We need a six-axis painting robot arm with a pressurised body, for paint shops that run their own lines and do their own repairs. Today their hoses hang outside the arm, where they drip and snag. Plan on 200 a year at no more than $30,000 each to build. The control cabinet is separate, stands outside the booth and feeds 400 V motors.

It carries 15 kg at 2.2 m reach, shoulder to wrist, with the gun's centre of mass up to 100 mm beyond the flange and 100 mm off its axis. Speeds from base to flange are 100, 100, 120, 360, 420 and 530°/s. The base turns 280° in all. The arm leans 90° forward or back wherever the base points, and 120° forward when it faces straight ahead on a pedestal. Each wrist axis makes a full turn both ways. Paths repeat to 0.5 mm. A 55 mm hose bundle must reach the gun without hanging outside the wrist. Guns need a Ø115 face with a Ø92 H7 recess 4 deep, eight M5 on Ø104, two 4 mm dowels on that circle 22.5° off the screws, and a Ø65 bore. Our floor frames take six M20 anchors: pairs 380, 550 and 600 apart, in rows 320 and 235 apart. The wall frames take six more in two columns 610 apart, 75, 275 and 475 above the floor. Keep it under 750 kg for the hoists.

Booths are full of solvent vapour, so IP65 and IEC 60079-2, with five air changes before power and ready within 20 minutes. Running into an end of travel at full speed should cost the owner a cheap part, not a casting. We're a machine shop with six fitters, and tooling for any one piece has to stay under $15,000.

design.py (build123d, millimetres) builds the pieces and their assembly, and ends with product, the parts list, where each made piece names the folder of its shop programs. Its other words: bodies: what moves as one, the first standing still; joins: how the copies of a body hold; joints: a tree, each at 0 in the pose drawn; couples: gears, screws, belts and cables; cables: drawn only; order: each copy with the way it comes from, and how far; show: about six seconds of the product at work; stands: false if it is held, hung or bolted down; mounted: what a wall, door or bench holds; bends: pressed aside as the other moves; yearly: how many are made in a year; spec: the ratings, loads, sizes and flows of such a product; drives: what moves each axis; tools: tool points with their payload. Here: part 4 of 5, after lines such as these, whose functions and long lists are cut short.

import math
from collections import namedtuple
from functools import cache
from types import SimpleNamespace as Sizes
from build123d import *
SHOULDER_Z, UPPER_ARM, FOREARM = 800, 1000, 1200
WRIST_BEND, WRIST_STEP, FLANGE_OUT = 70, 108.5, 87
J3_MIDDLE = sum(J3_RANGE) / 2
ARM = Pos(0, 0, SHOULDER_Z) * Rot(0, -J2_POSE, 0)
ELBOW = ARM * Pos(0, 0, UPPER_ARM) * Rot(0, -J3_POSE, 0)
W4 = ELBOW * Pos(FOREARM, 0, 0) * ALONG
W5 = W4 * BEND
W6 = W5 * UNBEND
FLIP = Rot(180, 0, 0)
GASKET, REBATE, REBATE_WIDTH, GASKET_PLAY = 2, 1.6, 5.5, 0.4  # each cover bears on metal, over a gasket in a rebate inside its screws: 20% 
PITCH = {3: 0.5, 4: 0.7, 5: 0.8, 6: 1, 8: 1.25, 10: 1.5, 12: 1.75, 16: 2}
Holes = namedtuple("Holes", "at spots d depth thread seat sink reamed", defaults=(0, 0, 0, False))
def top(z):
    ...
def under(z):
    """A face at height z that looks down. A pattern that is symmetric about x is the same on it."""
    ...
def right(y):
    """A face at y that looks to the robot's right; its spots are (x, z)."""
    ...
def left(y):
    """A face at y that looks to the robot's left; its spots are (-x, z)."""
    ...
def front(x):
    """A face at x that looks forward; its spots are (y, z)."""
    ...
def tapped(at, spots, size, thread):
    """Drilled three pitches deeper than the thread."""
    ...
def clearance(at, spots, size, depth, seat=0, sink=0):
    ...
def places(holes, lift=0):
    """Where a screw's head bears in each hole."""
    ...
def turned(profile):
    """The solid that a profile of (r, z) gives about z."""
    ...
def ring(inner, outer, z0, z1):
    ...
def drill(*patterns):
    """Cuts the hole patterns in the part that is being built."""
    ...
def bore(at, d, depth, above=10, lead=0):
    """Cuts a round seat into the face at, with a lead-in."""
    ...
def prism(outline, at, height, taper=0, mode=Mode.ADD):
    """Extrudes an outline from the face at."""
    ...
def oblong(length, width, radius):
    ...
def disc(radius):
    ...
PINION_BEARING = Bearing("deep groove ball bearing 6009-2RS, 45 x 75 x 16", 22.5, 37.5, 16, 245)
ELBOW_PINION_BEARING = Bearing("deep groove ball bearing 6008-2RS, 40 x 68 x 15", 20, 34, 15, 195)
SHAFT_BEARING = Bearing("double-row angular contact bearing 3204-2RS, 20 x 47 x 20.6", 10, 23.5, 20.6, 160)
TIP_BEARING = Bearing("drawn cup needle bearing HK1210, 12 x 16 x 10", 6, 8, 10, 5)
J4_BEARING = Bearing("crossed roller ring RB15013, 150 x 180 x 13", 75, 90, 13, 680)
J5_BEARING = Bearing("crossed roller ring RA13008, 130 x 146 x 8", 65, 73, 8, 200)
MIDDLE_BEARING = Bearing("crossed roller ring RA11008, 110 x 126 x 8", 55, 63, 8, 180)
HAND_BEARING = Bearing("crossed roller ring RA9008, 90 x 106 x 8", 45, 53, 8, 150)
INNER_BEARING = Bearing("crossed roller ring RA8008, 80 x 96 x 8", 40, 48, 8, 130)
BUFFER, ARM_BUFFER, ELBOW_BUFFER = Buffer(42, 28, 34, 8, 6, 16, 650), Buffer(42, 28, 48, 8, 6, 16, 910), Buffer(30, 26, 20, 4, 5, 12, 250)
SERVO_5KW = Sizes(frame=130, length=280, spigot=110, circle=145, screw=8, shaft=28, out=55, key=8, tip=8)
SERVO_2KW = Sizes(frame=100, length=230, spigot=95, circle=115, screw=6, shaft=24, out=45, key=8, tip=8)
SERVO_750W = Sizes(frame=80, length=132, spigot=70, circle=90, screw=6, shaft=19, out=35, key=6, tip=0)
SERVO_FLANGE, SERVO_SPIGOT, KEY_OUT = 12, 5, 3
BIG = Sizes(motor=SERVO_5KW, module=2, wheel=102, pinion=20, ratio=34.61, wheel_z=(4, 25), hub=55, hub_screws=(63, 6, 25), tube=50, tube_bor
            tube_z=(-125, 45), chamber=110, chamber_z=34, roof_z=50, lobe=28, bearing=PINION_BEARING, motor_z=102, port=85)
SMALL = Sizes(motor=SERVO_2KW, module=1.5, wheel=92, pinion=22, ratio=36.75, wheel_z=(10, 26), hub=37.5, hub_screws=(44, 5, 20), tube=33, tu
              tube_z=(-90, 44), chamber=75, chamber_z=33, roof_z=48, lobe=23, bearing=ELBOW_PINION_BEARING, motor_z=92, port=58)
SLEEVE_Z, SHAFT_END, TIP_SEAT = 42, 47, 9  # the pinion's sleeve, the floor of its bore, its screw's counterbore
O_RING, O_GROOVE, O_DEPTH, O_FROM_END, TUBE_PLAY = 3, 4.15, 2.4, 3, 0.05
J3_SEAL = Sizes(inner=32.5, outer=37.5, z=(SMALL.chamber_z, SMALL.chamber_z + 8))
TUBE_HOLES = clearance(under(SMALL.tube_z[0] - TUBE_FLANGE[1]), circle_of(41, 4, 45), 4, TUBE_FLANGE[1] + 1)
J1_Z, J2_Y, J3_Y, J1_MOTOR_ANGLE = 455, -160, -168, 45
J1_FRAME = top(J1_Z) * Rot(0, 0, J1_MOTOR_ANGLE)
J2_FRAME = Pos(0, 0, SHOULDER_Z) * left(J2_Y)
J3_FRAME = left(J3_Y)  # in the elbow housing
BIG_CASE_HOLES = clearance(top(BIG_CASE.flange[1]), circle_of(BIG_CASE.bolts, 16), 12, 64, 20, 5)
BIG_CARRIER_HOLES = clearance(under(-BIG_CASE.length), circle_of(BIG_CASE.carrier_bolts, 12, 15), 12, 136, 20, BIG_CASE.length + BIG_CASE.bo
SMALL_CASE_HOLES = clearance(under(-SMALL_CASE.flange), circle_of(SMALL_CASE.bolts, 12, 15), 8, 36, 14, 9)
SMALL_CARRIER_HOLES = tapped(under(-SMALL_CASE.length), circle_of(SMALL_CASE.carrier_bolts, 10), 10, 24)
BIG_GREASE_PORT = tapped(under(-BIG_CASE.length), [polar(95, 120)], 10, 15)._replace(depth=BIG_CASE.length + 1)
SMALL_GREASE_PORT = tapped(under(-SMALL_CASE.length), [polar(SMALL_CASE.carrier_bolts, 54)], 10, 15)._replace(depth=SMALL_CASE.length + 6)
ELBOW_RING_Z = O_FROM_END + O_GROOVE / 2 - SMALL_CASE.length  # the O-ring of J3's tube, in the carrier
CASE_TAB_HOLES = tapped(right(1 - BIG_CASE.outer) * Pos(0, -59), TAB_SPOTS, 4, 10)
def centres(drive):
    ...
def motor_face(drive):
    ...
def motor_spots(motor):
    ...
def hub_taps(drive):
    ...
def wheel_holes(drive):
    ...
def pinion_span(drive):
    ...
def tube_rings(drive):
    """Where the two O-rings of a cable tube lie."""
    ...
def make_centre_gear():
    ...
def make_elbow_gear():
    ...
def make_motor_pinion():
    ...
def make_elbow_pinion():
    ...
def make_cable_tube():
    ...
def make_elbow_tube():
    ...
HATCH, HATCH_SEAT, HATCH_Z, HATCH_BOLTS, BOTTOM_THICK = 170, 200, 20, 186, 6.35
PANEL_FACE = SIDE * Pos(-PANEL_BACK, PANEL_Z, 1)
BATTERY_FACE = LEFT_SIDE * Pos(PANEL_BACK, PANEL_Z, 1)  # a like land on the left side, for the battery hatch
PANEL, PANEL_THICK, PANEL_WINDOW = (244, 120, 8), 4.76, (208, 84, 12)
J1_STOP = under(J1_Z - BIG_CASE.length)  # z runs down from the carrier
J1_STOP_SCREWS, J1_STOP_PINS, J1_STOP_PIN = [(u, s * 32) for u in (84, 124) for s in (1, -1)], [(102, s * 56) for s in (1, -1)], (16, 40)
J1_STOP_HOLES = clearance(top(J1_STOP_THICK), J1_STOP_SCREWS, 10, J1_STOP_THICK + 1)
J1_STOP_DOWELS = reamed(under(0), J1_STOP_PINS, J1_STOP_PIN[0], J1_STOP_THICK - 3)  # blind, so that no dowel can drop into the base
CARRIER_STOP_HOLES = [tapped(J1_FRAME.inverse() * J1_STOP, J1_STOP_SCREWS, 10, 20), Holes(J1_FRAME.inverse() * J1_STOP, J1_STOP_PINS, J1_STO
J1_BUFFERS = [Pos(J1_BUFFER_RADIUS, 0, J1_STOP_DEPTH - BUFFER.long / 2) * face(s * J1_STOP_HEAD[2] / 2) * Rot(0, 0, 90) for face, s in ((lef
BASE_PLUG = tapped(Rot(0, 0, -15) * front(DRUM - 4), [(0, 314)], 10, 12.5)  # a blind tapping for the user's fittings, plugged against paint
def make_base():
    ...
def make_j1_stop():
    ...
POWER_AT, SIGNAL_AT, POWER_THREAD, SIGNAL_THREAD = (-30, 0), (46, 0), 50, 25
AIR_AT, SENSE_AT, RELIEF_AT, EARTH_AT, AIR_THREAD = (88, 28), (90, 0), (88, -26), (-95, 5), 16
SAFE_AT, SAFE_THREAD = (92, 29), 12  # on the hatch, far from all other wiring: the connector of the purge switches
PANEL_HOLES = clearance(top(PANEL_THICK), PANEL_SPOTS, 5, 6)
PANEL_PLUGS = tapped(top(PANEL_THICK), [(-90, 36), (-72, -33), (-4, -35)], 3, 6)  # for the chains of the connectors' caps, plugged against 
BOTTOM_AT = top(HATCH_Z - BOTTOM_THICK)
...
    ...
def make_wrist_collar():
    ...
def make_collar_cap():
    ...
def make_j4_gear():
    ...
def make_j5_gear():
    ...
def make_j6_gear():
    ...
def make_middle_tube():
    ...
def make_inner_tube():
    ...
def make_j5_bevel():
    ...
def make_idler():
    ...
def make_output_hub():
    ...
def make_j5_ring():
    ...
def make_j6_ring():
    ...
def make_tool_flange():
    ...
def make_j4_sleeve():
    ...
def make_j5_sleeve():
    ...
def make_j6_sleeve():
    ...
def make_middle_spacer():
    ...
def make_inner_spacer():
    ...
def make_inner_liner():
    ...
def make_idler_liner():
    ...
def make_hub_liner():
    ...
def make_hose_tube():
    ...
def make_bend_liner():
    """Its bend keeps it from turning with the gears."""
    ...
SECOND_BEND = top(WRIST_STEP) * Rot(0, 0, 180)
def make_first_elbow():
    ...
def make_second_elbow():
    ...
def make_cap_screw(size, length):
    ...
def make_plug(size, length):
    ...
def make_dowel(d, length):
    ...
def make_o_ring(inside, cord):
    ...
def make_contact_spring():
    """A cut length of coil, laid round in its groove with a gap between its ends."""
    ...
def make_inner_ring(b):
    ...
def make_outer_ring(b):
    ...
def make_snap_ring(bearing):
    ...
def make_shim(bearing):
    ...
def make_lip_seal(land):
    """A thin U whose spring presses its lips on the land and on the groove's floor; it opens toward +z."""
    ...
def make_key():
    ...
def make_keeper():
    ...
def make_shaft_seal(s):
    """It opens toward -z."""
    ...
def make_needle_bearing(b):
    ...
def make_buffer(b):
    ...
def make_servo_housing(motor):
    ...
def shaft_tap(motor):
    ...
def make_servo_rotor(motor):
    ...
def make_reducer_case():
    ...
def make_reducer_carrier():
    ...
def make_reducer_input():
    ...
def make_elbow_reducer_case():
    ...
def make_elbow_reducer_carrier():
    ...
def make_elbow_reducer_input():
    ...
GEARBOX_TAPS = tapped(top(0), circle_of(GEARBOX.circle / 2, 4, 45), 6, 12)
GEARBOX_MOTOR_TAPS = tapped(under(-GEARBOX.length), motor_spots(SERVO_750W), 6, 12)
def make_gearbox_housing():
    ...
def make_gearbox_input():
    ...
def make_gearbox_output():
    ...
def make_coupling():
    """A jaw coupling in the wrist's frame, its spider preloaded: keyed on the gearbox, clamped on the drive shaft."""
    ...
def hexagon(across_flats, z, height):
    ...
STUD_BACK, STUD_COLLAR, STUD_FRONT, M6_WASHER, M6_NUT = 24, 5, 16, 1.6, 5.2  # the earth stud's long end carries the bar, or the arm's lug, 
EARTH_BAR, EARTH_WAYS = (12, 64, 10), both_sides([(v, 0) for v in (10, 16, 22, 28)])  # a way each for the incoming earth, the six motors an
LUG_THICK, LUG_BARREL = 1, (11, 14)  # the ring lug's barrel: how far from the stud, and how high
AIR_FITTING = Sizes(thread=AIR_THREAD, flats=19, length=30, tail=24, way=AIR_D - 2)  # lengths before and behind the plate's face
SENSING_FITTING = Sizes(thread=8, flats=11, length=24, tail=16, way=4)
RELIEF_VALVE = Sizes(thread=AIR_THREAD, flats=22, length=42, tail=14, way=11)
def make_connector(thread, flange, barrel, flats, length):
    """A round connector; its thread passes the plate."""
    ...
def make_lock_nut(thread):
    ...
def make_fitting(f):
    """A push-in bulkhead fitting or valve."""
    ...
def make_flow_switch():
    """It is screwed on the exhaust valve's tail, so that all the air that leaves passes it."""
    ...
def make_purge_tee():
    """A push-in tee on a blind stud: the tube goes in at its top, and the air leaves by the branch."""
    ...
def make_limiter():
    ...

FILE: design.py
def make_earth_stud():
    with BuildPart() as part:
        add(turned([(0, -STUD_BACK), (3, -STUD_BACK, 0.5), (3, STUD_FRONT, 0.5), (0, STUD_FRONT)]))
        hexagon(10, 0, STUD_COLLAR)
    return part.part


def make_nut():
    with BuildPart() as part:
        hexagon(10, 0, M6_NUT)
        bore(top(M6_NUT), 6, M6_NUT)
    return part.part


def make_washer():
    return turned(ring(3.2, 6, 0, M6_WASHER))


def make_earth_bar():
    """Each core goes into a way from above, and is clamped by a screw from the side."""
    width, length, height = EARTH_BAR
    with BuildPart() as part:
        prism(oblong(length, width, 1), top(0), height)
        for u, _ in EARTH_WAYS:
            prism(disc(2.5), right(-width / 2) * Pos(u, height / 2), 3)
        drill(clearance(top(height), [(0, 0)], 6, height + 1), Holes(top(height), EARTH_WAYS, EARTH_D, height - 2))
    return part.part


def make_earth_lug():
    reach, height = LUG_BARREL
    with BuildPart() as part:
        prism(oblong(reach + 12, 12, 6), Pos(reach / 2, 0), LUG_THICK)
        prism(disc(3), Pos(reach, 0), height)
        drill(clearance(top(LUG_THICK), [(0, 0)], 6, LUG_THICK + 1), Holes(top(height), [(reach, 0)], EARTH_D, 8))
    return part.part


def make_battery_pack():
    """The cell, its limiter and its diodes are potted in one block, from which only the limited lead comes."""
    length, width, height = PACK
    with BuildPart() as part:
        prism(oblong(PACK_FOOT[0], width, 4), top(0), PACK_FOOT[1])
        prism(oblong(length, width, 3), top(0), height)
        prism(disc(3), Pos(PACK_GLAND[0], 0, height), PACK_GLAND[1])
        drill(clearance(top(PACK_FOOT[1]), PACK_SPOTS, 3, PACK_FOOT[1] + 1))
    return part.part


def make_standoff():
    with BuildPart() as part:
        hexagon(5.5, 0, STANDOFF)
        prism(disc(1.5), top(0), -4.5)
        bore(top(STANDOFF), 3, 8)
    return part.part


SPACER_STUD = 8


def spacer_tap(length):
    return tapped(top(length), [(0, 0)], 6, 15)


def make_spacer(length):
    with BuildPart() as part:
        hexagon(13, 0, length)
        prism(disc(3), top(0), -SPACER_STUD)
        drill(spacer_tap(length))
    return part.part


SWITCH_HEIGHT = 38


def make_pressure_switch():
    with BuildPart() as part:
        prism(oblong(84, 20, 10), top(0), 4)
        add(turned([(0, 0), (28, 0), (28, 24, 3), (20, 24), (20, SWITCH_HEIGHT - 8, 2), (0, SWITCH_HEIGHT - 8)]))
        for u in (-9, 9):  # cable gland, and the nipple for the outside pressure
            prism(disc(4), Pos(u, 0, SWITCH_HEIGHT - 8), 8)
        drill(clearance(top(4), SWITCH_SPOTS, 4, 5))
    return part.part


# ---------------------------------------------------------------- where the pieces stand
HOME = Location()
J3_AT = ELBOW * J3_FRAME
J2_CASE_AT = ARM * left(J2_Y)
J3_CARRIER_AT = ARM * Pos(0, 0, UPPER_ARM) * J3_FRAME
MAIN_DRIVES = [(BIG, J1_FRAME), (BIG, J2_FRAME), (SMALL, J3_AT)]
MOTOR_AT = [frame * motor_face(drive) for drive, frame in MAIN_DRIVES]
MESHED = [Rot(0, 0, 180 / drive.pinion) for drive, _ in MAIN_DRIVES]  # a gap of the pinion faces a tooth of the wheel
PINION_AT = [frame * Pos(centres(drive), 0) * turn for (drive, frame), turn in zip(MAIN_DRIVES, MESHED)]
SHAFT_AT = [W4 * Pos(u, v) * Rot(0, 0, 180 + a + (180 + a * gear) / teeth) for (u, v), a, gear, teeth in zip(SHAFT_SPOTS, SHAFT_ANGLES, RING_TEETH, PINION_TEETH)]
GEARBOX_AT = [ELBOW * MOTOR_PLATE_AT * Pos(u, v) for u, v in SHAFT_SPOTS]
OUTPUT_AT = [at * top(ELBOW_FRONT - FOREARM) for at in SHAFT_AT]
WRIST_MOTOR_AT = [at * under(-GEARBOX.length) for at in GEARBOX_AT]

PANEL_TOP = PANEL_FACE * top(PANEL_THICK)
BOARD_AT, SWITCH_AT = BATTERY_FACE * BOARD_PLACE * top(STANDOFF), BATTERY_FACE * SWITCH_PLACE
BRACKETS_AT = [BOTTOM_AT * top(BOTTOM_THICK + SPACER), ROOF_TAPS.at]
ARM_BRACKET_AT = ARM * Pos(0, HARNESS_Y, ARM_RIBS[1] - HEAVY_PLATE / 2)
CLAMP_RISE = (HEAVY_PLATE - CLAMP_THICK) / 2
EYES_AT = [LEAD_CLAMP_FOOT * top(POST), ELBOW * ELBOW_EYE_TAPS.at]
LEAD_CLAMP_AT = EYES_AT[0] * top(CLAMP_RISE)
CLAMPS_AT = [BRACKETS_AT[0] * top(CLAMP_RISE), BRACKETS_AT[1] * top(CLAMP_THICK) * Rot(0, 180, 0), ARM_BRACKET_AT * top(CLAMP_RISE),
             ELBOW * Pos(0, J3_Y + SMALL.roof_z) * Rot(0, J3_MIDDLE, 0) * Rot(-90, 0, 0)]
STUDS_AT = [PANEL_TOP * Pos(*EARTH_AT), ARM * places(ARM_EARTH_TAP)[0] * under(STUD_COLLAR)]  # the arm's stands on its short end
EARTH_BAR_AT, EARTH_LUG_AT = PANEL_FACE * Pos(*EARTH_AT) * FLIP * Rot(0, 0, 90), STUDS_AT[1] * FLIP * Rot(0, 0, -54)
EARTH_NUTS_AT = [EARTH_BAR_AT * top(EARTH_BAR[2]), STUDS_AT[0] * top(STUD_COLLAR), EARTH_LUG_AT * top(LUG_THICK)]  # the second is for the booth's bonding lead
PACK_AT = BATTERY_FACE * PACK_PLACE
BUFFERS_AT = [J1_STOP * at for at in J1_BUFFERS]
ARM_BUFFERS_AT = [ARM * taps.at for taps in J2_BUFFER_TAPS]
ELBOW_BUFFERS_AT = [ARM * taps.at for taps in J3_BUFFER_TAPS]
ZERO_PLATE_AT = ZERO_FACE * Rot(0, 0, 180)
ARM_COVERS_AT = ARM * COVER_AT
CAPS_AT = [ARM_COVERS_AT * CAP_SEAT, ARM * ARM_CAP_FACE * Rot(0, 0, 30)]
ELBOW_HATCHES_AT = [ELBOW * at for at in ELBOW_HATCH_FACES]
SIDE_COVER_AT = ELBOW * SIDE_FACE
FOREARM_HATCHES_AT = [ELBOW * at for at in FOREARM_HATCH_FACES]
STOPS_AT = [*J2_STOPS, ELBOW * J3_STOP]
TABS_AT = [top(J1_Z) * CASE_TAB_HOLES.at, ARM * ARM_TAB_FACE, J2_TAB_FACE]
INLET_AT = ELBOW * INLET_FACE
FLOW_SWITCH_AT, SAFE_TOP = PANEL_FACE * Pos(*RELIEF_AT) * Rot(180, 0, 0), BATTERY_FACE * Pos(*SAFE_AT, HEAVY_PLATE)
PURGE_AT = ELBOW * MOTOR_PLATE_AT * places(PURGE_TAP)[0]
BENDS_AT = [W4, W5 * SECOND_BEND]
BEND_LEGS_AT = [W4 * FLIP, W5, W5 * under(WRIST_STEP), W6]  # z runs from a bend's apex into each gear
BEND_SEALS_AT = [at * under(BEND_SEAL_Z) for at in BEND_LEGS_AT]
PINNED = [(W4, J4_GEAR_JOINT, "first elbow", "First elbow"), (W4, J5_GEAR_JOINT, "middle tube", "Middle tube"), (W4, J6_GEAR_JOINT, "inner tube", "Inner tube"),
          (W5, BEVEL_JOINT, "second elbow", "Second elbow"), (W6, FLANGE_JOINT, "flange", "Output hub")]  # frame, holes, body, the piece that holds the two dowels
IN_REBATE = top(-REBATE)


def on(frame, holes, lift=0):
    return [frame * place for place in places(holes, lift)]


def motor_screws(at, motor):
    return [at * Pos(u, v, SERVO_FLANGE) for u, v in motor_spots(motor)]


# Every screw is set with medium thread locker, which also seals the tapped holes that go through a wall.
# Flange sealant lies under the reducers, motors, gearboxes and the motor plate, and in the joints of the wrist. Neither is drawn
Screws = namedtuple("Screws", "body size length places plug", defaults=(False,))
SCREWS = {
    "Bottom screw": Screws("base", 6, 16, on(BOTTOM_AT, BOTTOM_HOLES)),
    "Board screw": Screws("base", 3, 6, [BOARD_AT * Pos(u, v, BOARD_THICK) for u, v in BOARD_SPOTS]),
    "Switch screw": Screws("base", 4, 8, on(BATTERY_FACE, BATTERY_FIXINGS[1], 4)),
    "J1 bracket screw": Screws("base", 6, 20, on(BRACKETS_AT[0], BRACKET_HOLES)),
    "Panel screw": Screws("base", 5, 12, on(PANEL_FACE, PANEL_HOLES)),
    "Battery hatch screw": Screws("base", 5, 16, on(BATTERY_FACE, BATTERY_HOLES)),
    "Base plug": Screws("base", 10, 10, on(HOME, BASE_PLUG), True),
    "Panel plug": Screws("base", 3, 4, on(PANEL_FACE, PANEL_PLUGS), True),
    "Pack screw": Screws("base", 3, 8, on(BATTERY_FACE, BATTERY_FIXINGS[2], PACK_FOOT[1])),
    "J1 case screw": Screws("base", 12, 80, on(top(J1_Z), BIG_CASE_HOLES)),
    "J1 tab screw": Screws("base", 4, 12, on(TABS_AT[0], TAB_HOLES)),
    "J1 gear screw": Screws("J1 input", 6, 25, on(J1_FRAME, wheel_holes(BIG))),
    "J1 pinion screw": Screws("J1 rotor", 8, 55, [PINION_AT[0] * under(pinion_span(BIG)[0] + TIP_SEAT)]),
    "J1 carrier screw": Screws("turret", 12, 80, on(J1_FRAME, BIG_CARRIER_HOLES)),
    "J1 stop screw": Screws("turret", 10, 35, on(J1_STOP, J1_STOP_HOLES)),
    "J1 buffer screw": Screws("turret", BUFFER.screw, BUFFER.screw_length, [at * top(BUFFER.floor) for at in BUFFERS_AT]),
    "J1 reducer plug": Screws("turret", 10, 10, on(J1_FRAME, BIG_GREASE_PORT), True),
    "J2 reducer plug": Screws("turret", 10, 10, on(J2_FRAME, BIG_GREASE_PORT), True),
    "J1 motor screw": Screws("turret", 8, 30, motor_screws(MOTOR_AT[0], SERVO_5KW)),
    "J2 gear screw": Screws("J2 input", 6, 25, on(J2_FRAME, wheel_holes(BIG))),
    "J2 pinion screw": Screws("J2 rotor", 8, 55, [PINION_AT[1] * under(pinion_span(BIG)[0] + TIP_SEAT)]),
    "J2 carrier screw": Screws("turret", 12, 80, on(J2_FRAME, BIG_CARRIER_HOLES)),
    "J2 motor screw": Screws("turret", 8, 30, motor_screws(MOTOR_AT[1], SERVO_5KW)),
    "Turret plug": Screws("turret", 10, 10, [p for h in TURRET_PORTS for p in places(h)], True),
    "J2 bracket screw": Screws("turret", 6, 16, on(BRACKETS_AT[1], BRACKET_HOLES)),
    "J2 stop screw": Screws("turret", 8, 20, [p for at in J2_STOPS for p in on(at, STOP_HOLES)]),
    "Zero plate screw": Screws("turret", 6, 16, on(ZERO_PLATE_AT, ZERO_HOLES)),
    "J2 tab screw": Screws("turret", 4, 10, on(TABS_AT[2], TAB_HOLES)),
    "Lead bracket screw": Screws("turret", 6, 20, on(EYES_AT[0], EYE_HOLES)),
    "Dome screw": Screws("turret", 6, 20, on(DOME_AT, DOME_LOW_HOLES) + on(DOME_AT, DOME_TOP_HOLES)),
    "J2 case screw": Screws("upper arm", 12, 80, on(J2_CASE_AT, BIG_CASE_HOLES)),
    "J3 carrier screw": Screws("upper arm", 10, 35, on(ARM, ARM_CARRIER_HOLES)),
    "Elbow reducer plug": Screws("upper arm", 10, 10, on(J3_CARRIER_AT, SMALL_GREASE_PORT), True),
    "Elbow tube screw": Screws("upper arm", 4, 14, on(J3_CARRIER_AT, TUBE_HOLES)),
    "J2 buffer screw": Screws("upper arm", ARM_BUFFER.screw, ARM_BUFFER.screw_length, [at * top(ARM_BUFFER.floor) for at in ARM_BUFFERS_AT]),
    "J3 buffer screw": Screws("upper arm", ELBOW_BUFFER.screw, ELBOW_BUFFER.screw_length, [at * top(ELBOW_BUFFER.floor) for at in ELBOW_BUFFERS_AT]),
    "Cover screw": Screws("upper arm", 5, 16, [p for h in COVER_HOLES for p in on(ARM_COVERS_AT, h)]),
    "Round cap screw": Screws("upper arm", 5, 10, [p for at in CAPS_AT for p in on(at, CAP_HOLES)]),
    "Arm bracket screw": Screws("upper arm", 4, 20, on(ARM_BRACKET_AT, ARM_BRACKET_HOLES)),
    "J3 tab screw": Screws("upper arm", 4, 10, on(TABS_AT[1], TAB_HOLES)),
    "Arm plug": Screws("upper arm", 10, 10, on(ARM, ARM_PLUG), True),
    "Hub plug": Screws("upper arm", 12, 12, [p for h in HUB_PLUGS for p in on(ARM, h)], True),
    "J3 gear screw": Screws("J3 input", 5, 16, on(J3_AT, wheel_holes(SMALL))),
    "J3 pinion screw": Screws("J3 rotor", 8, 45, [PINION_AT[2] * under(pinion_span(SMALL)[0] + TIP_SEAT)]),
    "J3 case screw": Screws("forearm", 8, 40, on(J3_AT, SMALL_CASE_HOLES)),
    "J3 motor screw": Screws("forearm", 6, 25, motor_screws(MOTOR_AT[2], SERVO_2KW)),
    "Elbow plug": Screws("forearm", 10, 10, on(ELBOW, ELBOW_PORTS), True),
    "Elbow wall plug": Screws("forearm", 10, 10, on(ELBOW, ELBOW_WALL_PORTS), True),
    "J3 bracket screw": Screws("forearm", 6, 16, on(EYES_AT[1], EYE_HOLES)),
    "J3 stop screw": Screws("forearm", 8, 20, on(STOPS_AT[2], STOP_HOLES)),
    "Elbow hatch screw": Screws("forearm", 5, 12, [p for at in ELBOW_HATCHES_AT for p in on(at, ELBOW_HATCH_HOLES)]),
    "Side cover screw": Screws("forearm", 5, 12, on(SIDE_COVER_AT, SIDE_HOLES)),
    "Wrist motor screw": Screws("forearm", 6, 20, [p for at in WRIST_MOTOR_AT for p in motor_screws(at, SERVO_750W)]),
    "Gearbox screw": Screws("forearm", 6, 16, on(ELBOW * MOTOR_PLATE_AT, GEARBOX_HOLES)),
    "Motor plate screw": Screws("forearm", 8, 20, on(ELBOW * MOTOR_PLATE_AT, MOTOR_PLATE_HOLES)),
    "Forearm screw": Screws("forearm", 8, 20, [ELBOW * front(ROOT_X + ROOT_FLANGE) * Pos(y, z) for y, z in ROOT_SPOTS]),
    "Forearm hatch screw": Screws("forearm", 5, 12, [p for at in FOREARM_HATCHES_AT for p in on(at, FOREARM_HATCH_HOLES)]),
    "Inlet screw": Screws("forearm", 5, 16, on(INLET_AT, INLET_HOLES)),
    "Keeper screw": Screws("forearm", 5, 10, on(W4, KEEPER_TAPS, KEEPER_THICK)),
    "Collar screw": Screws("forearm", 8, 50, on(W4, COLLAR_HOLES)),
    "Collar grease screw": Screws("forearm", 5, 8, on(W4, COLLAR_PORTS)),
    "Collar cap screw": Screws("forearm", 4, 20, on(W4, COLLAR_CAP_HOLES)),
    "J4 gear screw": Screws("first elbow", 5, 20, on(W4, J4_GEAR_JOINT.holes)),
    "J5 lock screw": Screws("first elbow", 3, 4, on(W4, J5_LOCK, J5_THREAD / 2 + 4 - FIRST.end), True),
    "First elbow plug": Screws("first elbow", 8, 8, on(W4, FIRST_PLUG), True),
    "J5 gear screw": Screws("middle tube", 3, 16, on(W4, J5_GEAR_JOINT.holes)),
    "J6 gear screw": Screws("inner tube", 3, 12, on(W4, J6_GEAR_JOINT.holes)),
    "J5 bevel screw": Screws("second elbow", 4, 14, on(W5, BEVEL_JOINT.holes)),
    "J6 ring screw": Screws("second elbow", 3, 10, on(W6, J6_RING_HOLES)),
    "Second elbow plug": Screws("second elbow", 6, 6, on(W5, SECOND_PLUG), True),
    "Drain screw": Screws("second elbow", 6, 10, on(W5, SECOND_DRAIN)),
    "Zero lug screw": Screws("second elbow", 4, 6, on(W5, LUG_TAP)),
    "Flange screw": Screws("flange", 4, 12, on(W6, FLANGE_JOINT.holes)),
}


def screws(name):
    s = SCREWS[name]
    return [place * (make_plug if s.plug else make_cap_screw)(s.size, s.length) for place in s.places]


if __name__ == "__main__":
    case, carrier, reducer_hub = make_reducer_case(), make_reducer_carrier(), make_reducer_input()
    wheel, pinion, tube, stop, tab, cap = make_centre_gear(), make_motor_pinion(), make_cable_tube(), make_stop_block(), make_zero_tab(), make_round_cap()
    servo, servo_rotor = make_servo_housing(SERVO_5KW), make_servo_rotor(SERVO_5KW)
    wrist_servo, wrist_rotor = make_servo_housing(SERVO_750W), make_servo_rotor(SERVO_750W)
    gearbox, gearbox_input, gearbox_output = make_gearbox_housing(), make_gearbox_input(), make_gearbox_output()
    earth_stud, standoff, coupling, drive_shaft = make_earth_stud(), make_standoff(), make_coupling(), make_drive_shaft()
    hatch, hatch_gasket, forearm_hatch, panel_gasket, cap_gasket = make_elbow_hatch(), make_elbow_hatch_gasket(), make_forearm_hatch(), make_panel_gasket(), make_cap_gasket()
    bracket, limiter, bend_liner = make_harness_bracket(), make_limiter(), make_bend_liner()
    tube_ring, spacer, post = make_o_ring(95, O_RING), make_spacer(SPACER), make_spacer(POST)
    clamp, arm_clamp, eye, forearm_gasket = make_harness_clamp(), make_arm_clamp(), make_eye_bracket(), make_forearm_gasket()
    pinion_inner, pinion_outer = make_inner_ring(PINION_BEARING), make_outer_ring(PINION_BEARING)
    middle_inner, middle_outer = make_inner_ring(MIDDLE_BEARING), make_outer_ring(MIDDLE_BEARING)
    tube_inner, tube_outer = make_inner_ring(INNER_BEARING), make_outer_ring(INNER_BEARING)
    key, keeper, bend_seal, hand_shim = make_key(), make_keeper(), make_lip_seal(BEND_LINER), make_shim(HAND_BEARING)
    shaft_inner, shaft_outer = make_inner_ring(SHAFT_BEARING), make_outer_ring(SHAFT_BEARING)
    wrist_pin, carrier_pin, dowel = make_dowel(WRIST_PIN, WRIST_PIN_LENGTH), make_dowel(*J1_STOP_PIN), make_dowel(DOWEL, 55)
    stop_pin, root_dowel = make_dowel(STOP_PIN, STOP_PIN_LENGTH), make_dowel(DOWEL, 35)
    buffer, arm_buffer, elbow_buffer, nut, washer = make_buffer(BUFFER), make_buffer(ARM_BUFFER), make_buffer(ELBOW_BUFFER), make_nut(), make_washer()
    middle_shim, inner_shim, contact = make_shim(MIDDLE_BEARING), make_shim(INNER_BEARING), make_contact_spring()
    assembly = Compound(children=[
        HOME * make_base(),  # Base-1
        BOTTOM_AT * make_bottom_cover(),  # Bottom cover-1
        under(HATCH_Z) * IN_REBATE * make_bottom_gasket(),  # Bottom gasket-1
        *[place * spacer for place in on(BOTTOM_AT, SPACER_SEATS)],  # Spacer
        *[place * bracket for place in BRACKETS_AT],  # Harness bracket
        *[place * clamp for place in CLAMPS_AT[:2]],  # Harness clamp
        ARM_BRACKET_AT * make_arm_bracket(),  # Arm bracket-1
        *[place * arm_clamp for place in CLAMPS_AT[2:]],  # Arm clamp
        *[place * post for place in places(POST_TAPS)],  # Post
        *[place * eye for place in EYES_AT],  # Eye bracket
        LEAD_CLAMP_AT * make_lead_clamp(),  # Lead clamp-1
        *[place * IN_REBATE * panel_gasket for place in (PANEL_FACE, BATTERY_FACE)],  # Panel gasket
        BATTERY_FACE * make_battery_hatch(),  # Battery hatch-1
        *[place * standoff for place in on(BATTERY_FACE, BATTERY_FIXINGS[0])],  # Standoff
        BOARD_AT * make_battery_board(),  # Battery board-1
        PACK_AT * make_battery_pack(),  # Battery pack-1
        SWITCH_AT * make_pressure_switch(),  # Pressure switch-1
        SAFE_TOP * make_connector(SAFE_THREAD, 9, 6, 15, 20),  # Purge connector-1
        SAFE_TOP * under(-HEAVY_PLATE) * make_lock_nut(SAFE_THREAD),  # Purge lock nut-1
        PANEL_FACE * make_connector_plate(),  # Connector plate-1
        PANEL_TOP * Pos(*POWER_AT) * make_connector(POWER_THREAD, 31, 22, 52, 58),  # Power connector-1
        PANEL_FACE * Pos(*POWER_AT) * FLIP * make_lock_nut(POWER_THREAD),  # Power lock nut-1
        PANEL_TOP * Pos(*SIGNAL_AT) * make_connector(SIGNAL_THREAD, 19, 13, 34, 48),  # Signal connector-1
        PANEL_FACE * Pos(*SIGNAL_AT) * FLIP * make_lock_nut(SIGNAL_THREAD),  # Signal lock nut-1
        PANEL_TOP * Pos(*AIR_AT) * make_fitting(AIR_FITTING),  # Air fitting-1
        PANEL_FACE * Pos(*AIR_AT) * FLIP * make_lock_nut(AIR_THREAD),  # Air lock nut-1
        PANEL_TOP * Pos(*SENSE_AT) * make_fitting(SENSING_FITTING),  # Sensing fitting-1
        PANEL_TOP * Pos(*RELIEF_AT) * make_fitting(RELIEF_VALVE),  # Relief valve-1
        FLOW_SWITCH_AT * make_flow_switch(),  # Flow switch-1
        PURGE_AT * make_purge_tee(),  # Purge tee-1
        *[place * earth_stud for place in STUDS_AT],  # Earth stud
        EARTH_BAR_AT * make_earth_bar(),  # Earth bar-1
        EARTH_LUG_AT * make_earth_lug(),  # Earth lug-1
        *[place * washer for place in EARTH_NUTS_AT],  # Earth washer
        *[place * top(M6_WASHER) * nut for place in EARTH_NUTS_AT],  # Earth nut
        *[place * case for place in (top(J1_Z), J2_CASE_AT)],  # Reducer case
        *[place * carrier for place in (J1_FRAME, J2_FRAME)],  # Reducer carrier
        *[place * reducer_hub for place in (J1_FRAME, J2_FRAME)],  # Reducer input
        *[place * wheel for place in (J1_FRAME, J2_FRAME)],  # Centre gear
        *[place * tube for place in (J1_FRAME, J2_FRAME)],  # Cable tube
        *[place * top(z) * tube_ring for place in (J1_FRAME, J2_FRAME) for z in tube_rings(BIG)],  # Tube O-ring
        *[place * servo for place in MOTOR_AT[:2]],  # Main servo
        *[place * turn * servo_rotor for place, turn in zip(MOTOR_AT[:2], MESHED)],  # Main rotor
        *[place * pinion for place in PINION_AT[:2]],  # Motor pinion

        *[place * top(SLEEVE_Z) * pinion_inner for place in PINION_AT[:2]],  # Pinion bearing inner
        *[place * top(SLEEVE_Z) * pinion_outer for place in PINION_AT[:2]],  # Pinion bearing outer
        J1_STOP * make_j1_stop(),  # J1 stop-1
        *[J1_STOP * Pos(u, v, J1_STOP_DOWELS.depth - J1_STOP_PIN[1]) * carrier_pin for u, v in J1_STOP_PINS],  # J1 stop dowel
        *[place * buffer for place in BUFFERS_AT],  # Buffer
        *[place * arm_buffer for place in ARM_BUFFERS_AT],  # Arm buffer
        *[place * elbow_buffer for place in ELBOW_BUFFERS_AT],  # Elbow buffer
        HOME * make_turret(),  # Turret-1
        RIM * make_dome_gasket(),  # Dome gasket-1
        *[place * limiter for place in places(RIM_TAPS)],  # Dome washer
        DOME_AT * make_dome(),  # Dome-1
        *[place * stop for place in STOPS_AT],  # Stop block
        *[place * top(0.5 - STOP_PIN_SEAT) * stop_pin for place in STOPS_AT],  # Stop dowel
        ZERO_PLATE_AT * make_zero_plate(),  # Zero plate-1
        *[place * tab for place in TABS_AT],  # Zero tab
        ARM * make_upper_arm(),  # Upper arm-1
        ARM_COVERS_AT * IN_REBATE * make_shoulder_gasket(),  # Shoulder gasket-1
        ARM_COVERS_AT * IN_REBATE * make_middle_gasket(),  # Middle gasket-1
        ARM_COVERS_AT * IN_REBATE * make_head_gasket(),  # Head gasket-1
        ARM_COVERS_AT * make_shoulder_cover(),  # Shoulder cover-1
        ARM_COVERS_AT * make_middle_cover(),  # Middle cover-1
        ARM_COVERS_AT * make_head_cover(),  # Head cover-1
        *[place * cap for place in CAPS_AT],  # Round cap
        *[place * FLIP * IN_REBATE * cap_gasket for place in CAPS_AT],  # Cap gasket
        J3_AT * make_elbow_reducer_case(),  # Elbow reducer case-1
        J3_CARRIER_AT * make_elbow_reducer_carrier(),  # Elbow reducer carrier-1
        J3_AT * make_elbow_reducer_input(),  # Elbow reducer input-1
        J3_AT * make_elbow_gear(),  # Elbow gear-1
        J3_CARRIER_AT * make_elbow_tube(),  # Elbow tube-1
        J3_CARRIER_AT * top(ELBOW_RING_Z) * make_o_ring(61, O_RING),  # Elbow O-ring-1
        J3_AT * make_shaft_seal(J3_SEAL),  # J3 seal-1
        MOTOR_AT[2] * make_servo_housing(SERVO_2KW),  # Elbow servo-1
        MOTOR_AT[2] * MESHED[2] * make_servo_rotor(SERVO_2KW),  # Elbow rotor-1
        PINION_AT[2] * make_elbow_pinion(),  # Elbow pinion-1
        PINION_AT[2] * top(SLEEVE_Z) * make_inner_ring(ELBOW_PINION_BEARING),  # Elbow pinion bearing inner-1
        PINION_AT[2] * top(SLEEVE_Z) * make_outer_ring(ELBOW_PINION_BEARING),  # Elbow pinion bearing outer-1
        ELBOW * make_elbow_housing(),  # Elbow housing-1
        *[place * IN_REBATE * hatch_gasket for place in ELBOW_HATCHES_AT],  # Elbow hatch gasket
        *[place * hatch for place in ELBOW_HATCHES_AT],  # Elbow hatch
        SIDE_COVER_AT * IN_REBATE * make_side_gasket(),  # Side gasket-1
        SIDE_COVER_AT * make_side_cover(),  # Side cover-1
        ELBOW * MOTOR_PLATE_AT * make_motor_plate(),  # Motor plate-1
        *[place * top(-10) * root_dowel for place in on(ELBOW, NOSE_DOWELS)],  # Root dowel
        *[place * wrist_servo for place in WRIST_MOTOR_AT],  # Wrist servo
        *[place * wrist_rotor for place in WRIST_MOTOR_AT],  # Wrist rotor
        GEARBOX_AT[0] * gearbox,  # J4 gearbox-1
        GEARBOX_AT[0] * gearbox_input,  # J4 gearbox input-1
        OUTPUT_AT[0] * gearbox_output,  # J4 gearbox output-1
        GEARBOX_AT[1] * gearbox,  # J5 gearbox-1
        GEARBOX_AT[1] * gearbox_input,  # J5 gearbox input-1
        OUTPUT_AT[1] * gearbox_output,  # J5 gearbox output-1
        GEARBOX_AT[2] * gearbox,  # J6 gearbox-1
        GEARBOX_AT[2] * gearbox_input,  # J6 gearbox input-1
        OUTPUT_AT[2] * gearbox_output,  # J6 gearbox output-1
        *[place * coupling for place in SHAFT_AT],  # Coupling
        ELBOW * make_forearm(),  # Forearm-1
        *[place * IN_REBATE * forearm_gasket for place in FOREARM_HATCHES_AT],  # Forearm gasket
        *[place * forearm_hatch for place in FOREARM_HATCHES_AT],  # Forearm hatch
        INLET_AT * IN_REBATE * make_inlet_gasket(),  # Inlet gasket-1
        INLET_AT * make_hose_inlet(),  # Hose inlet-1
        INLET_AT * INLET_SOCKET * top(SOCKET_RING_Z) * make_o_ring(2 * HOSE_TUBE, SOCKET_RING),  # Inlet O-ring-1
        W4 * make_hose_tube(),  # Hose tube-1
        *[place * drive_shaft for place in SHAFT_AT],  # Drive shaft
        *[place * KEY_AT * key for place in SHAFT_AT],  # Shaft key
        *[place * top(DRIVE_SHAFT_Z[1]) * shaft_inner for place in SHAFT_AT],  # Shaft bearing inner
        *[place * top(DRIVE_SHAFT_Z[1]) * shaft_outer for place in SHAFT_AT],  # Shaft bearing outer
        SHAFT_AT[0] * make_j4_pinion(),  # J4 pinion-1
        SHAFT_AT[1] * make_j5_pinion(),  # J5 pinion-1
        SHAFT_AT[2] * make_j6_pinion(),  # J6 pinion-1
        W4 * make_bearing_plate(),  # Bearing plate-1
        *[place * keeper for place in on(W4, KEEPER_TAPS)],  # Keeper washer
        W4 * top(PLATE_SEAL_Z) * make_lip_seal(NOSE[1]),  # Plate seal-1
        *[W4 * Pos(u, v, PLATE_Z - 10) * dowel for u, v in DOWEL_SPOTS_W],  # Collar dowel
        W4 * make_wrist_collar(),  # Wrist collar-1
        SHAFT_AT[0] * top(TIP_Z) * make_needle_bearing(TIP_BEARING),  # Tip bearing-1
        W4 * make_collar_cap(),  # Collar cap-1
        W4 * make_shaft_seal(J4_SEAL),  # J4 seal-1
        W4 * top(J4_SEAT_Z) * make_inner_ring(J4_BEARING),  # J4 bearing inner-1
        W4 * top(J4_SEAT_Z) * make_outer_ring(J4_BEARING),  # J4 bearing outer-1
        W4 * make_first_elbow(),  # First elbow-1
        W4 * make_j4_sleeve(),  # J4 sleeve-1
        W4 * make_j4_gear(),  # J4 gear-1
        W4 * make_middle_tube(),  # Middle tube-1
        *[W4 * top(z) * middle_inner for z, _ in MIDDLE_SEATS],  # Middle bearing inner
        *[W4 * top(z) * middle_outer for z, _ in MIDDLE_SEATS],  # Middle bearing outer
        W4 * top(MIDDLE_SEATS[0][0]) * make_snap_ring(MIDDLE_BEARING),  # Middle snap ring-1
        *[W4 * top(z) * middle_shim for z in (MIDDLE_SEATS[0][1], MIDDLE_SEATS[1][0] - SHIM)],  # Middle shim
        W4 * make_middle_spacer(),  # Middle spacer-1
        W4 * make_j5_gear(),  # J5 gear-1
        W4 * make_inner_tube(),  # Inner tube-1
        *[W4 * top(z) * tube_inner for z, _ in INNER_SEATS],  # Inner bearing inner
        *[W4 * top(z) * tube_outer for z, _ in INNER_SEATS],  # Inner bearing outer
        W4 * top(INNER_SEATS[0][0]) * make_snap_ring(INNER_BEARING),  # Inner snap ring-1
        *[W4 * top(z) * inner_shim for z in (INNER_SEATS[0][1], INNER_SEATS[1][0] - SHIM)],  # Inner shim
        W4 * make_inner_spacer(),  # Inner spacer-1
        W4 * under(-LINER_START) * make_inner_liner(),  # Inner liner-1
        W4 * make_j6_gear(),  # J6 gear-1
        *[place * bend_liner for place in BENDS_AT],  # Bend liner
        *[place * bend_seal for place in BEND_SEALS_AT],  # Bend seal
        *[place * top(CONTACT_Z) * contact for place in BEND_LEGS_AT],  # Contact spring
        *[place * wrist_pin for frame, joint, *_ in PINNED for place in on(frame, joint.seats, -WRIST_PIN_SEAT)],  # Wrist dowel
        W5 * make_j5_ring(),  # J5 ring-1
        W5 * top(J5_SEAL_Z) * make_lip_seal(J5_LAND),  # J5 seal-1
        W5 * make_j5_sleeve(),  # J5 sleeve-1
        W5 * top(J5_SEAT[0] - SHIM) * make_shim(J5_BEARING),  # J5 shim-1
        W5 * top(J5_SEAT[0]) * make_inner_ring(J5_BEARING),  # J5 bearing inner-1
        W5 * top(J5_SEAT[0]) * make_outer_ring(J5_BEARING),  # J5 bearing outer-1
        W5 * make_second_elbow(),  # Second elbow-1
        W5 * make_j5_bevel(),  # J5 bevel-1
        W5 * make_idler(),  # Idler-1
        W5 * top(IDLER_SEAT[0]) * make_inner_ring(HAND_BEARING),  # Idler bearing inner-1
        W5 * top(IDLER_SEAT[0]) * make_outer_ring(HAND_BEARING),  # Idler bearing outer-1
        W5 * top(IDLER_SEAT[0]) * make_snap_ring(HAND_BEARING),  # Idler snap ring-1
        *[place * hand_shim for place in (W5 * top(IDLER_SEAT[1]), W6 * top(J6_SEAT[0] - SHIM), W5 * top(IDLER_SEAT[0] - SHIM))],  # Hand shim
        W5 * top(LINER_START) * make_idler_liner(),  # Idler liner-1
        W6 * make_output_hub(),  # Output hub-1
        W6 * top(J6_SEAT[0]) * make_inner_ring(HAND_BEARING),  # J6 bearing inner-1
        W6 * top(J6_SEAT[0]) * make_outer_ring(HAND_BEARING),  # J6 bearing outer-1
        W6 * top(LINER_START) * make_hub_liner(),  # Hub liner-1
        W6 * make_j6_sleeve(),  # J6 sleeve-1
        W6 * make_j6_ring(),  # J6 ring-1
        W6 * top(J6_SEAL_Z) * make_lip_seal(J6_LAND),  # J6 seal-1
        W6 * make_tool_flange(),  # Tool flange-1
        *screws("Bottom screw"),  # Bottom screw
        *screws("Board screw"),  # Board screw
        *screws("Switch screw"),  # Switch screw
        *screws("Pack screw"),  # Pack screw
        *screws("J1 bracket screw"),  # J1 bracket screw
        *screws("Panel screw"),  # Panel screw
        *screws("Battery hatch screw"),  # Battery hatch screw
        *screws("Base plug"),  # Base plug
        *screws("Panel plug"),  # Panel plug
        *screws("J1 stop screw"),  # J1 stop screw
        *screws("J1 buffer screw"),  # J1 buffer screw
        *screws("J1 reducer plug"),  # J1 reducer plug
        *screws("J2 reducer plug"),  # J2 reducer plug
        *screws("J1 case screw"),  # J1 case screw
        *screws("J1 tab screw"),  # J1 tab screw
        *screws("J1 gear screw"),  # J1 gear screw
        *screws("J1 pinion screw"),  # J1 pinion screw
        *screws("J1 carrier screw"),  # J1 carrier screw
        *screws("J1 motor screw"),  # J1 motor screw
        *screws("J2 gear screw"),  # J2 gear screw
        *screws("J2 pinion screw"),  # J2 pinion screw
        *screws("J2 carrier screw"),  # J2 carrier screw
        *screws("J2 motor screw"),  # J2 motor screw
        *screws("Turret plug"),  # Turret plug
        *screws("J2 bracket screw"),  # J2 bracket screw
        *screws("J2 stop screw"),  # J2 stop screw
        *screws("Zero plate screw"),  # Zero plate screw
        *screws("J2 tab screw"),  # J2 tab screw
        *screws("Lead bracket screw"),  # Lead bracket screw
        *screws("Dome screw"),  # Dome screw
        *screws("J2 case screw"),  # J2 case screw
        *screws("J3 carrier screw"),  # J3 carrier screw
        *screws("Elbow reducer plug"),  # Elbow reducer plug
        *screws("Elbow tube screw"),  # Elbow tube screw
        *screws("J2 buffer screw"),  # J2 buffer screw
        *screws("J3 buffer screw"),  # J3 buffer screw
        *screws("Cover screw"),  # Cover screw
        *screws("Round cap screw"),  # Round cap screw
        *screws("Arm bracket screw"),  # Arm bracket screw
        *screws("J3 tab screw"),  # J3 tab screw
        *screws("Arm plug"),  # Arm plug
        *screws("Hub plug"),  # Hub plug
        *screws("J3 gear screw"),  # J3 gear screw
        *screws("J3 pinion screw"),  # J3 pinion screw
        *screws("J3 case screw"),  # J3 case screw
        *screws("J3 motor screw"),  # J3 motor screw
        *screws("Elbow plug"),  # Elbow plug
        *screws("Elbow wall plug"),  # Elbow wall plug
        *screws("J3 bracket screw"),  # J3 bracket screw
        *screws("J3 stop screw"),  # J3 stop screw
        *screws("Elbow hatch screw"),  # Elbow hatch screw
        *screws("Side cover screw"),  # Side cover screw
        *screws("Wrist motor screw"),  # Wrist motor screw
        *screws("Gearbox screw"),  # Gearbox screw
        *screws("Motor plate screw"),  # Motor plate screw
        *screws("Forearm screw"),  # Forearm screw
        *screws("Forearm hatch screw"),  # Forearm hatch screw
        *screws("Inlet screw"),  # Inlet screw
        *screws("Keeper screw"),  # Keeper screw
        *screws("Collar screw"),  # Collar screw
        *screws("Collar grease screw"),  # Collar grease screw
        *screws("Collar cap screw"),  # Collar cap screw
        *screws("J4 gear screw"),  # J4 gear screw
        *screws("J5 lock screw"),  # J5 lock screw
        *screws("First elbow plug"),  # First elbow plug
        *screws("J5 gear screw"),  # J5 gear screw
        *screws("J6 gear screw"),  # J6 gear screw
        *screws("J5 bevel screw"),  # J5 bevel screw
        *screws("J6 ring screw"),  # J6 ring screw
        *screws("Second elbow plug"),  # Second elbow plug
        *screws("Drain screw"),  # Drain screw
        *screws("Zero lug screw"),  # Zero lug screw
        *screws("Flange screw"),  # Flange screw
    ])


# ---------------------------------------------------------------- the product
GREEN, DARK, RUBBER = "#3fa548 paint", "#55565a paint", "black rubber"  # RAL 6018 polyurethane
IRON, CAST_ALU = "cast iron", "aluminium A356"  # EN-GJL-250 and A356-T6: the foundry solution treats and ages the aluminium castings before they are machined, which no step lists
DUCTILE = "ductile iron"  # EN-GJS-500-7: J1's buffers strike a wedge of the casting itself
ALU, SHEET_ALU = "aluminium 6061-T6", "aluminium 5052-H32"
GEAR_STEEL, MILD, STAINLESS, FKM = "alloy steel 42CrMo4", "mild steel S235", "stainless steel 304", "rubber FKM"
TUBE_STEEL, HARD_STAINLESS, CASE_STEEL = "structural steel S355", "stainless steel 420", "case-hardening steel 16MnCr5"
SPONGE = "foam"  # closed-cell FKM sponge
LINER_PLASTIC, TUBE_PLASTIC = "PTFE", "HDPE"  # both carbon-filled, under 1 megohm to the metal they are pressed into, so that the hoses leave no charge on them

MADE = [
    (DUCTILE, GREEN, ["Base"]),
    (IRON, GREEN, ["Turret"]),
    (CAST_ALU, GREEN, ["Upper arm", "Elbow housing", "Forearm", "Wrist collar"]),
    (CAST_ALU, DARK, ["Dome", "First elbow", "Second elbow"]),
    (SHEET_ALU, GREEN, ["Shoulder cover", "Middle cover", "Head cover", "Round cap", "Elbow hatch", "Side cover", "Forearm hatch"]),
    (ALU, GREEN, ["Motor plate", "Bearing plate", "Collar cap"]),
    (ALU, "aluminium", ["Cable tube"]),
    (MILD, GREEN, ["Bottom cover", "Battery hatch", "Zero plate", "Zero tab"]),
    (GEAR_STEEL, GREEN, ["Stop block"]),
    (TUBE_STEEL, "blackened steel", ["Drive shaft", "Middle spacer", "Inner spacer"]),
    (HARD_STAINLESS, "stainless steel", ["J4 sleeve", "J5 sleeve", "J6 sleeve", "Bend liner"]),
    (CASE_STEEL, "blackened steel", ["J4 pinion"]),
    (GEAR_STEEL, "blackened steel", ["Centre gear", "Elbow gear", "Motor pinion", "Elbow pinion", "J5 pinion", "J6 pinion", "J4 gear", "J5 gear", "J6 gear",
                                     "Middle tube", "Inner tube", "J5 bevel", "Idler", "Output hub", "Elbow tube", "J1 stop"]),
    (STAINLESS, "stainless steel", ["Connector plate", "J5 ring", "Tool flange"]),
    (ALU, DARK, ["J6 ring"]),
    (LINER_PLASTIC, "black plastic", ["Inner liner", "Idler liner", "Hub liner"]),
    (TUBE_PLASTIC, "black plastic", ["Hose tube"]),
    (FKM, RUBBER, ["Bottom gasket", "Panel gasket", "Shoulder gasket", "Middle gasket", "Head gasket", "Cap gasket", "Elbow hatch gasket", "Side gasket",
                   "Forearm gasket", "Inlet gasket", "Harness clamp", "Arm clamp", "Lead clamp"]),
    (SPONGE, RUBBER, ["Dome gasket"]),
    ("FR4", "green plastic", ["Battery board"]),
    (SHEET_ALU, "aluminium", ["Harness bracket", "Arm bracket", "Eye bracket"]),
    (CAST_ALU, GREEN, ["Hose inlet"]),
]


def point(place):
    return [round(v, 3) for v in place.position]


def axis(place, way=1):
    return [round(way * v, 6) for v in Plane(place).z_dir]


def threads(*patterns):
    return [{"male": False, "d": h.d, "pitch": PITCH[h.d], "from": point(p), "to": point(p * top(-h.thread))} for h in patterns for p in places(h)]


def thread(male, d, pitch, z0, z1):
    return {"male": male, "d": d, "pitch": pitch, "from": [0, 0, z0], "to": [0, 0, z1]}


def unit(name, material, finish, grams, **more):
    return {"bought": name, "material": material, "finish": finish, "grams": grams, **more}


def bearing(name, b):
    return {f"{name} {part}": unit(b.name, "steel", "steel", b.grams / 2) for part in ("inner", "outer")}


def snap_ring(name):
    return unit(name, "spring steel", "blackened steel", 8, flexible=True)


def lip_seal(land):
    return unit(f"rotary lip seal {2 * land:g} x {2 * (land + LIP_SEAL):g} x {LIP_SEAL}, its sprung lip faced with carbon-filled PTFE", FKM, RUBBER, round(land / 12))


def shim(b):
    return unit(f"peelable shim ring {2 * (b.outer - SPACER_WALL)} x {2 * b.outer} x {SHIM_BOUGHT}, in layers of 0.025, peeled to about {SHIM}", STAINLESS, "stainless steel", round(b.outer / 14))


def buffer_unit(b):
    return unit(f"crash buffer of co-polyester elastomer, 72 Shore D, {b.long} x {b.wide} x {b.thick}, {b.joules} J once", "TPE", RUBBER, round(b.long * b.wide * b.thick / 850))


def hard_dowel(d, length):
    return unit(f"hardened dowel pin ISO 8734, {d} m6 x {length}", "bearing steel 100Cr6", "steel", round(d * d * length / 162))


def spacer_unit(length):
    return unit(f"hexagon spacer M6 x {length}, 13 across flats, male and female", "steel", "zinc steel", round(1.14 * length), threads=[*threads(spacer_tap(length)), thread(True, 6, PITCH[6], 0, -SPACER_STUD)])


def lock_nut(size, grams):
    return unit(f"lock nut M{size} x 1.5", "stainless steel", "stainless steel", grams, threads=[thread(False, size, 1.5, 0, 5)])


REDUCER_320 = "hollow cycloidal reducer size 320C, 3136 N m, 35.61:1, with main bearings and seals"
REDUCER_100 = "hollow cycloidal reducer size 100C, 980 N m, 36.75:1, with main bearings and seals"
SERVO = "AC servo motor 400 V {} W, {} N m at 3000 rpm, with shaft oil seal, 24 V holding brake and multi-turn absolute encoder"
BOUGHT = {
    "Reducer case": unit(REDUCER_320, "steel", GREEN, 31000, threads=threads(CASE_TAB_HOLES)),
    "Reducer carrier": unit(REDUCER_320, "steel", "steel", 46000, threads=threads(BIG_GREASE_PORT, CARRIER_STOP_HOLES[0])),
    "Reducer input": unit(REDUCER_320, "steel", "steel", 2500, threads=threads(hub_taps(BIG))),
    "Elbow reducer case": unit(REDUCER_100, "steel", GREEN, 6700),
    "Elbow reducer carrier": unit(REDUCER_100, "steel", "steel", 11800, threads=threads(SMALL_CARRIER_HOLES, SMALL_GREASE_PORT)),
    "Elbow reducer input": unit(REDUCER_100, "steel", "steel", 1000, threads=threads(hub_taps(SMALL))),
    "Main servo": unit(SERVO.format(5000, 15.8), "aluminium", "black paint", 13500),
    "Main rotor": unit(SERVO.format(5000, 15.8), "steel", "steel", 4500, threads=threads(shaft_tap(SERVO_5KW))),
    "Elbow servo": unit(SERVO.format(2000, 6.36), "aluminium", "black paint", 6400),
    "Elbow rotor": unit(SERVO.format(2000, 6.36), "steel", "steel", 2300, threads=threads(shaft_tap(SERVO_2KW))),
    "Wrist servo": unit(SERVO.format(750, 2.39), "aluminium", "black paint", 2100),
    "Wrist rotor": unit(SERVO.format(750, 2.39), "steel", "steel", 800),
    "Coupling": unit("backlash-free jaw coupling with clamp hubs, 56 x 78, 75 N m, bores 20 keyed and 25.4", "aluminium", "aluminium", 400),
    "Power connector": unit("flameproof round power connector M50, 630 V, 31 contacts: 7 of 46 A, 3 of 23 A and 21 of 13 A", "stainless steel", "stainless steel", 950, threads=[thread(True, POWER_THREAD, 1.5, 0, -16)]),
    "Signal connector": unit("flameproof round signal connector M25, 19 pins", "stainless steel", "stainless steel", 260, threads=[thread(True, SIGNAL_THREAD, 1.5, 0, -16)]),
    "Purge connector": unit("intrinsically safe round connector M12, blue, 4 pins", "stainless steel", "blue paint", 30, threads=[thread(True, SAFE_THREAD, 1.5, 0, -16)]),
    "Power lock nut": lock_nut(POWER_THREAD, 45),
    "Signal lock nut": lock_nut(SIGNAL_THREAD, 12),
    "Air lock nut": lock_nut(AIR_THREAD, 5),
    "Purge lock nut": lock_nut(SAFE_THREAD, 3),
    "Air fitting": unit("push-in bulkhead fitting M16 for 10 mm tube", "stainless steel", "stainless steel", 65, threads=[thread(True, AIR_THREAD, 1.5, 0, -13)]),
    "Purge tee": unit("push-in run tee for 10 mm tube, on an M6 stud", "brass", "brass", 50, threads=[thread(True, 6, PITCH[6], 0, -6)]),
    "Sensing fitting": unit("push-in bulkhead fitting M8 for 4 mm tube", "stainless steel", "stainless steel", 14, threads=[thread(True, 8, PITCH[8], 0, -13)]),
    "Relief valve": unit("purge exhaust and relief valve M16, opens at 1 kPa, with spark arrestor", "stainless steel", "stainless steel", 95, threads=[thread(True, AIR_THREAD, 1.5, 0, -13)]),
    "Flow switch": unit("in-line air flow switch, closes at 100 l/min, intrinsically safe, with line resistors", "aluminium", "aluminium", 70, threads=[thread(False, AIR_THREAD, 1.5, 0, 10)]),
    "Earth stud": unit("earth stud M6", "stainless steel", "stainless steel", 11, threads=[thread(True, 6, PITCH[6], 0, -STUD_BACK), thread(True, 6, PITCH[6], STUD_COLLAR, STUD_FRONT)]),
    "Earth bar": unit("earth bar, 8 screw terminals for 0.75 to 6 mm2, 63 A", "brass", "brass", 60),
    "Earth lug": unit("crimp ring lug M6 for 4 mm2, bent 90 degrees", "copper", "copper", 3),
    "Earth washer": {"bought": "ISO7089 M6"},
    "Earth nut": {"bought": "ISO4032 M6"},
    "Battery pack": unit("potted intrinsically safe lithium battery pack, Ex ia IIB T4, 3.6 V 2.4 Ah, limited to 40 mA, with two leads and a keyed plug", "PA6-GF30", "blue plastic", 48),
    "Buffer": buffer_unit(BUFFER),
    "Arm buffer": buffer_unit(ARM_BUFFER),
    "Elbow buffer": buffer_unit(ELBOW_BUFFER),
    "Dome washer": unit("spacer washer 6.4 x 12 x 2", "stainless steel", "stainless steel", 1.3),
    "Standoff": unit("hexagon spacer M3 x 12, male and female", "brass", "brass", 2.5, threads=[thread(True, 3, 0.5, 0, -4.5), thread(False, 3, 0.5, STANDOFF, STANDOFF - 8)]),
    "Spacer": spacer_unit(SPACER),
    "Post": spacer_unit(POST),
    "Pressure switch": unit("differential pressure switch 50 Pa, intrinsically safe, with line resistors", "PA6-GF30", "grey plastic", 110),
    "Tube O-ring": {"bought": "ORING 95x3", "material": FKM},
    "Elbow O-ring": {"bought": "ORING 61x3", "material": FKM},
    "Inlet O-ring": {"bought": "ORING 70x2", "material": FKM},
    "J4 seal": unit("rotary shaft seal 160 x 180 x 10, its lip faced with PTFE", FKM, RUBBER, 70),
    "J3 seal": unit("rotary shaft seal 65 x 75 x 8", FKM, RUBBER, 14),
    "J5 seal": lip_seal(J5_LAND),
    "J6 seal": lip_seal(J6_LAND),
    "Bend seal": lip_seal(BEND_LINER),
    "Plate seal": lip_seal(NOSE[1]),
    "Contact spring": unit(f"canted coil contact spring, cut to length for a {2 * BEND_LINER} shaft, coil {CONTACT_COIL}, wire 0.2", "stainless spring steel 301", "stainless steel", 0.8, flexible=True),
    "Tip bearing": unit(TIP_BEARING.name, "steel", "steel", TIP_BEARING.grams),
    "Middle shim": shim(MIDDLE_BEARING),
    "Inner shim": shim(INNER_BEARING),
    "J5 shim": shim(J5_BEARING),
    "Hand shim": shim(HAND_BEARING),
    "Shaft key": unit("parallel key DIN 6885 A 5 x 5 x 32", "steel C45", "steel", 6),
    "Keeper washer": unit("large washer ISO 7093, 5.3 x 15 x 1.2", "steel", "zinc steel", 1.5),
    "Wrist dowel": {"bought": "ISO2338 4x12"},
    "J1 stop dowel": hard_dowel(*J1_STOP_PIN),
    "Collar dowel": {"bought": "ISO2338 8x55"},
    "Root dowel": {"bought": "ISO2338 8x35"},
    "Stop dowel": hard_dowel(STOP_PIN, STOP_PIN_LENGTH),
    "Middle snap ring": snap_ring("flat wire retaining ring for a 110 shaft"),
    "Idler snap ring": snap_ring("flat wire retaining ring for a 90 shaft"),
    "Inner snap ring": snap_ring("flat wire retaining ring for an 80 shaft"),

    **bearing("Pinion bearing", PINION_BEARING), **bearing("Elbow pinion bearing", ELBOW_PINION_BEARING),
    **bearing("Shaft bearing", SHAFT_BEARING), **bearing("J4 bearing", J4_BEARING), **bearing("J5 bearing", J5_BEARING), **bearing("J6 bearing", HAND_BEARING),
    **bearing("Middle bearing", MIDDLE_BEARING), **bearing("Inner bearing", INNER_BEARING), **bearing("Idler bearing", HAND_BEARING),
}
WRIST_AXES = ("J4", "J5", "J6")
for joint, ratio in zip(WRIST_AXES, GEARBOX.ratios):
    gearbox_name = f"planetary gearbox size 80, {ratio}:1, backlash 3 arcmin"
    BOUGHT[f"{joint} gearbox"] = unit(gearbox_name, "steel", "blackened steel", 1600, threads=threads(GEARBOX_TAPS, GEARBOX_MOTOR_TAPS))
    BOUGHT[f"{joint} gearbox input"] = unit(gearbox_name, "steel", "steel", 200)
    BOUGHT[f"{joint} gearbox output"] = unit(gearbox_name, "steel", "steel", 600)
PAINTED_OVER = ("Base plug", "J1 case screw", "J1 tab screw", "J2 stop screw", "Zero plate screw", "Cover screw", "Round cap screw", "J3 tab screw", "Arm plug", "Hub plug",
                "J3 stop screw", "Elbow hatch screw", "Side cover screw", "Motor plate screw", "Forearm screw", "Forearm hatch screw", "Collar screw", "Collar cap screw",
                "J2 tab screw", "Collar grease screw", "Inlet screw", "Elbow wall plug")
for name, s in SCREWS.items():
    BOUGHT[name] = {"bought": f"{'ISO4026' if s.plug else 'ISO4762'} M{s.size}x{s.length}", **({"finish": GREEN} if name in PAINTED_OVER else {})}
BOUGHT["J5 lock screw"] = unit("set screw M3 x 4 with a brass tip", "stainless steel", "stainless steel", 0.2, threads=[thread(True, 3, PITCH[3], 0, -4)])


def copies(name, count=None):
    return [f"{name}-{k + 1}" for k in range(count or len(SCREWS[name].places))]


def first(*names):
    return [f"{name}-1" for name in names]


BODIES = {
    "base": ["Base-1"],
    "turret": [*first("Turret", "Dome", "Dome gasket", "Zero plate", "J1 stop", "Eye bracket", "Lead clamp"), "Harness bracket-2", "Harness clamp-2", "Zero tab-3", *copies("Post", 2),
               *copies("Dome washer", 6), *copies("Reducer carrier", 2), *copies("Cable tube", 2), *copies("Tube O-ring", 4), *copies("Main servo", 2), *copies("Pinion bearing outer", 2),
               *copies("Stop block", 2), *copies("Stop dowel", 2), *copies("J1 stop dowel", 2), *copies("Buffer", 2)],
    "upper arm": [*first("Upper arm", "Shoulder gasket", "Middle gasket", "Head gasket", "Shoulder cover", "Middle cover", "Head cover", "Elbow reducer carrier", "Elbow tube", "Arm bracket", "Arm clamp"),
                  "Reducer case-2", "Zero tab-2", "Elbow O-ring-1", "Earth stud-2", "Earth lug-1", "Earth washer-3", "Earth nut-3", *copies("Arm buffer", 2),
                  *copies("Elbow buffer", 2), *copies("Round cap", 2), *copies("Cap gasket", 2)],
    "forearm": [*first("Elbow housing", "Elbow reducer case", "Elbow servo", "Elbow pinion bearing outer", "Side gasket", "Side cover", "Motor plate", "Purge tee", "J4 gearbox", "J5 gearbox", "J6 gearbox",
                       "Forearm", "Inlet gasket", "Hose inlet", "Inlet O-ring", "Hose tube", "Bearing plate", "Plate seal", "Wrist collar", "Collar cap", "J3 seal", "J4 seal", "J4 bearing outer", "Tip bearing"),
                "Stop block-3", "Stop dowel-3", "Eye bracket-2", "Arm clamp-2", *copies("Elbow hatch", 2), *copies("Elbow hatch gasket", 2), *copies("Wrist servo", 3), *copies("Forearm hatch", 2),
                *copies("Forearm gasket", 2), *copies("Shaft bearing outer", 3), *copies("Keeper washer", 6), *copies("Root dowel", 2), *copies("Collar dowel", 2)],
    "first elbow": [*first("First elbow", "J4 sleeve", "J4 bearing inner", "J4 gear", "Middle spacer", "J5 ring", "J5 seal", "J5 shim", "J5 bearing outer", "Bend liner"),
                    *copies("Middle bearing outer", 2), *copies("Middle shim", 2)],
    "second elbow": [*first("Second elbow", "J5 sleeve", "J5 bearing inner", "J5 bevel", "Idler bearing outer", "J6 bearing outer", "J6 ring", "J6 seal"), "Bend liner-2", *copies("Hand shim", 3)],
    "flange": [*first("Tool flange", "Output hub", "J6 bearing inner", "J6 sleeve", "Hub liner"), "Bend seal-4", "Contact spring-4"],
    "middle tube": [*first("Middle tube", "Middle snap ring", "J5 gear", "Inner spacer"), *copies("Inner shim", 2), *copies("Middle bearing inner", 2), *copies("Inner bearing outer", 2)],
    "inner tube": [*first("Inner tube", "Inner snap ring", "Inner liner", "J6 gear", "Bend seal", "Contact spring"), *copies("Inner bearing inner", 2)],
    "idler": [*first("Idler", "Idler bearing inner", "Idler snap ring", "Idler liner"), "Bend seal-2", "Bend seal-3", "Contact spring-2", "Contact spring-3"],
    "J1 input": ["Reducer input-1", "Centre gear-1"], "J1 rotor": ["Main rotor-1", "Motor pinion-1", "Pinion bearing inner-1"],
    "J2 input": ["Reducer input-2", "Centre gear-2"], "J2 rotor": ["Main rotor-2", "Motor pinion-2", "Pinion bearing inner-2"],
    "J3 input": first("Elbow reducer input", "Elbow gear"), "J3 rotor": first("Elbow rotor", "Elbow pinion", "Elbow pinion bearing inner"),
}
for k, joint in enumerate(WRIST_AXES, 1):
    BODIES[f"{joint} shaft"] = [f"{joint} gearbox output-1", f"{joint} pinion-1", *[f"{name}-{k}" for name in ("Coupling", "Drive shaft", "Shaft key", "Shaft bearing inner")]]
    BODIES[f"{joint} rotor"] = [f"Wrist rotor-{k}", f"{joint} gearbox input-1"]
WRIST_DOWELS = {seat: [f"Wrist dowel-{2 * k + n}" for n in (1, 2)] for k, (*_, seat) in enumerate(PINNED)}
for *_, body, seat in PINNED:
    BODIES[body] += WRIST_DOWELS[seat]
